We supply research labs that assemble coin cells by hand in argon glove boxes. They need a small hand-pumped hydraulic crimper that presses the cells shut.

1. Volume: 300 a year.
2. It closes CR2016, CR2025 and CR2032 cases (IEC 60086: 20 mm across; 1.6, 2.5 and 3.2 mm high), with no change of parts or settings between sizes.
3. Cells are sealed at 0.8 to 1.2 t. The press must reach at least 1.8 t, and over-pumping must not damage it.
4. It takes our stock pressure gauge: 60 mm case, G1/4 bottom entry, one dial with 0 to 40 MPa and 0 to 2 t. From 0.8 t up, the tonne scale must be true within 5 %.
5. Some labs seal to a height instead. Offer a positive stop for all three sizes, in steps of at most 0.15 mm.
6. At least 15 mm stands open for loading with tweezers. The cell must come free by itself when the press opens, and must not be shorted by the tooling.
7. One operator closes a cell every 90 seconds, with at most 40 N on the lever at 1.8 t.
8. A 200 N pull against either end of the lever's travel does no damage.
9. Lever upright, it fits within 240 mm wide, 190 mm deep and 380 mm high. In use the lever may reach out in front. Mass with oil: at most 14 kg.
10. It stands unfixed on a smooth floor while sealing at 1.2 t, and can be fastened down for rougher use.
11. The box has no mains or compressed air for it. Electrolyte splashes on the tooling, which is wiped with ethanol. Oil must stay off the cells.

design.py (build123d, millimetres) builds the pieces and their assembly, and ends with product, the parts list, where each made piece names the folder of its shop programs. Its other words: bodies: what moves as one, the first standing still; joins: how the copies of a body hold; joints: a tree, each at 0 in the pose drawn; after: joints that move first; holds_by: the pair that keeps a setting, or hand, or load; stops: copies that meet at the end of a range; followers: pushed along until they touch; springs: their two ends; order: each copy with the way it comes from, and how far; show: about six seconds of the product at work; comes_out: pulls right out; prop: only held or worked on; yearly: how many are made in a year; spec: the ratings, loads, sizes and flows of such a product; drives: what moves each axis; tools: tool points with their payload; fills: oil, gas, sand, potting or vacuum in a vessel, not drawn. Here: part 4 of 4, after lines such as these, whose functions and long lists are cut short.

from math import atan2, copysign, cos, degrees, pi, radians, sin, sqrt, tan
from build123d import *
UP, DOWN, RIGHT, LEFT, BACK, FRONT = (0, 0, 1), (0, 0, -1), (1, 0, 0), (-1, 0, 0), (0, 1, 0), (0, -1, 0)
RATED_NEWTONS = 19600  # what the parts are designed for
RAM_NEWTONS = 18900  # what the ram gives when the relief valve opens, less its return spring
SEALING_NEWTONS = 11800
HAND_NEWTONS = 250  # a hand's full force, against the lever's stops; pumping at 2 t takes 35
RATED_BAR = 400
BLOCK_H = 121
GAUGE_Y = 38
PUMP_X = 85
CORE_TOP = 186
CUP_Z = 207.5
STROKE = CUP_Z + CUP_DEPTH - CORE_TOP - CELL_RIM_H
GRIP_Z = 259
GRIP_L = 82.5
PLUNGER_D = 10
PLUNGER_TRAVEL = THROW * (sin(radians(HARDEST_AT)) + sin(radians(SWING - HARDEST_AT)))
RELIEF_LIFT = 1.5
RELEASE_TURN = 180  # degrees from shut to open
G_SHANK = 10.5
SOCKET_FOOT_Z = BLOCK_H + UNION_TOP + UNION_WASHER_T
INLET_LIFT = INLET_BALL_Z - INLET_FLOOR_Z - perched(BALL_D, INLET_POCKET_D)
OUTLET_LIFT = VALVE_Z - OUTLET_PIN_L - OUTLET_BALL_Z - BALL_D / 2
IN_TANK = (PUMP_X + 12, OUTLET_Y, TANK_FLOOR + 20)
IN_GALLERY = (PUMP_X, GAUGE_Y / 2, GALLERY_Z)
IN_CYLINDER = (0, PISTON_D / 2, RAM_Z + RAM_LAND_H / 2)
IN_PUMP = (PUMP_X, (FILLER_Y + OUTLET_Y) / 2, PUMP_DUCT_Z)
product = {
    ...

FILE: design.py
    "spec": {
        "size": [210, 185, GRIP_Z + GRIP_L],
        "grams": 13000,
        "mates": [["Block-1", "G1/4 port", (PUMP_X, GAUGE_Y, BLOCK_H), UP]],
        "work": [
            {"drive": "lever", "by": "arm", "out": "plunger", "travel": PLUNGER_TRAVEL, "newtons": RATED_BAR / 10 * pi / 4 * PLUNGER_D**2},
            {"drive": "ram", "by": "fluid", "out": "ram", "travel": STROKE, "newtons": SEALING_NEWTONS, "rated": RAM_NEWTONS},
        ],
        "loads": [
            # The forces on the two dies act together, and balance through the columns
            {"on": "Sealing cup-1", "newtons": RATED_NEWTONS, "way": UP, "at": (0, 0, CUP_Z)},
            {"on": "Die core-1", "newtons": RATED_NEWTONS, "way": DOWN, "at": (0, 0, CORE_TOP)},
            {"in": "Block-1", "bar": RATED_BAR},
            {"in": "Cylinder-1", "bar": RATED_BAR},
            {"in": "Pump sleeve-1", "bar": RATED_BAR},
            {"joint": "lever", "newtons": HAND_NEWTONS},
        ],
        "flows": [
            {"of": "oil", "bar": 0, "in": IN_TANK, "out": IN_PUMP, "open": {"inlet valve": INLET_LIFT}, "shut": {"inlet valve": 0}},
            {"of": "oil", "bar": RATED_BAR, "in": IN_PUMP, "out": IN_CYLINDER, "open": {"outlet valve": OUTLET_LIFT}, "shut": {"outlet valve": 0}},
            {"of": "oil", "bar": RATED_BAR, "in": IN_CYLINDER, "out": IN_TANK, "open": {"release": RELEASE_TURN}, "shut": {"release": 0}},
            {"of": "oil", "bar": RATED_BAR, "in": IN_GALLERY, "out": IN_TANK, "open": {"relief valve": RELIEF_LIFT}, "shut": {"relief valve": 0}},
            {"of": "oil", "bar": RATED_BAR, "in": IN_GALLERY, "out": (PUMP_X, GAUGE_Y, SOCKET_FOOT_Z + G_SHANK)},
        ],
    },
}
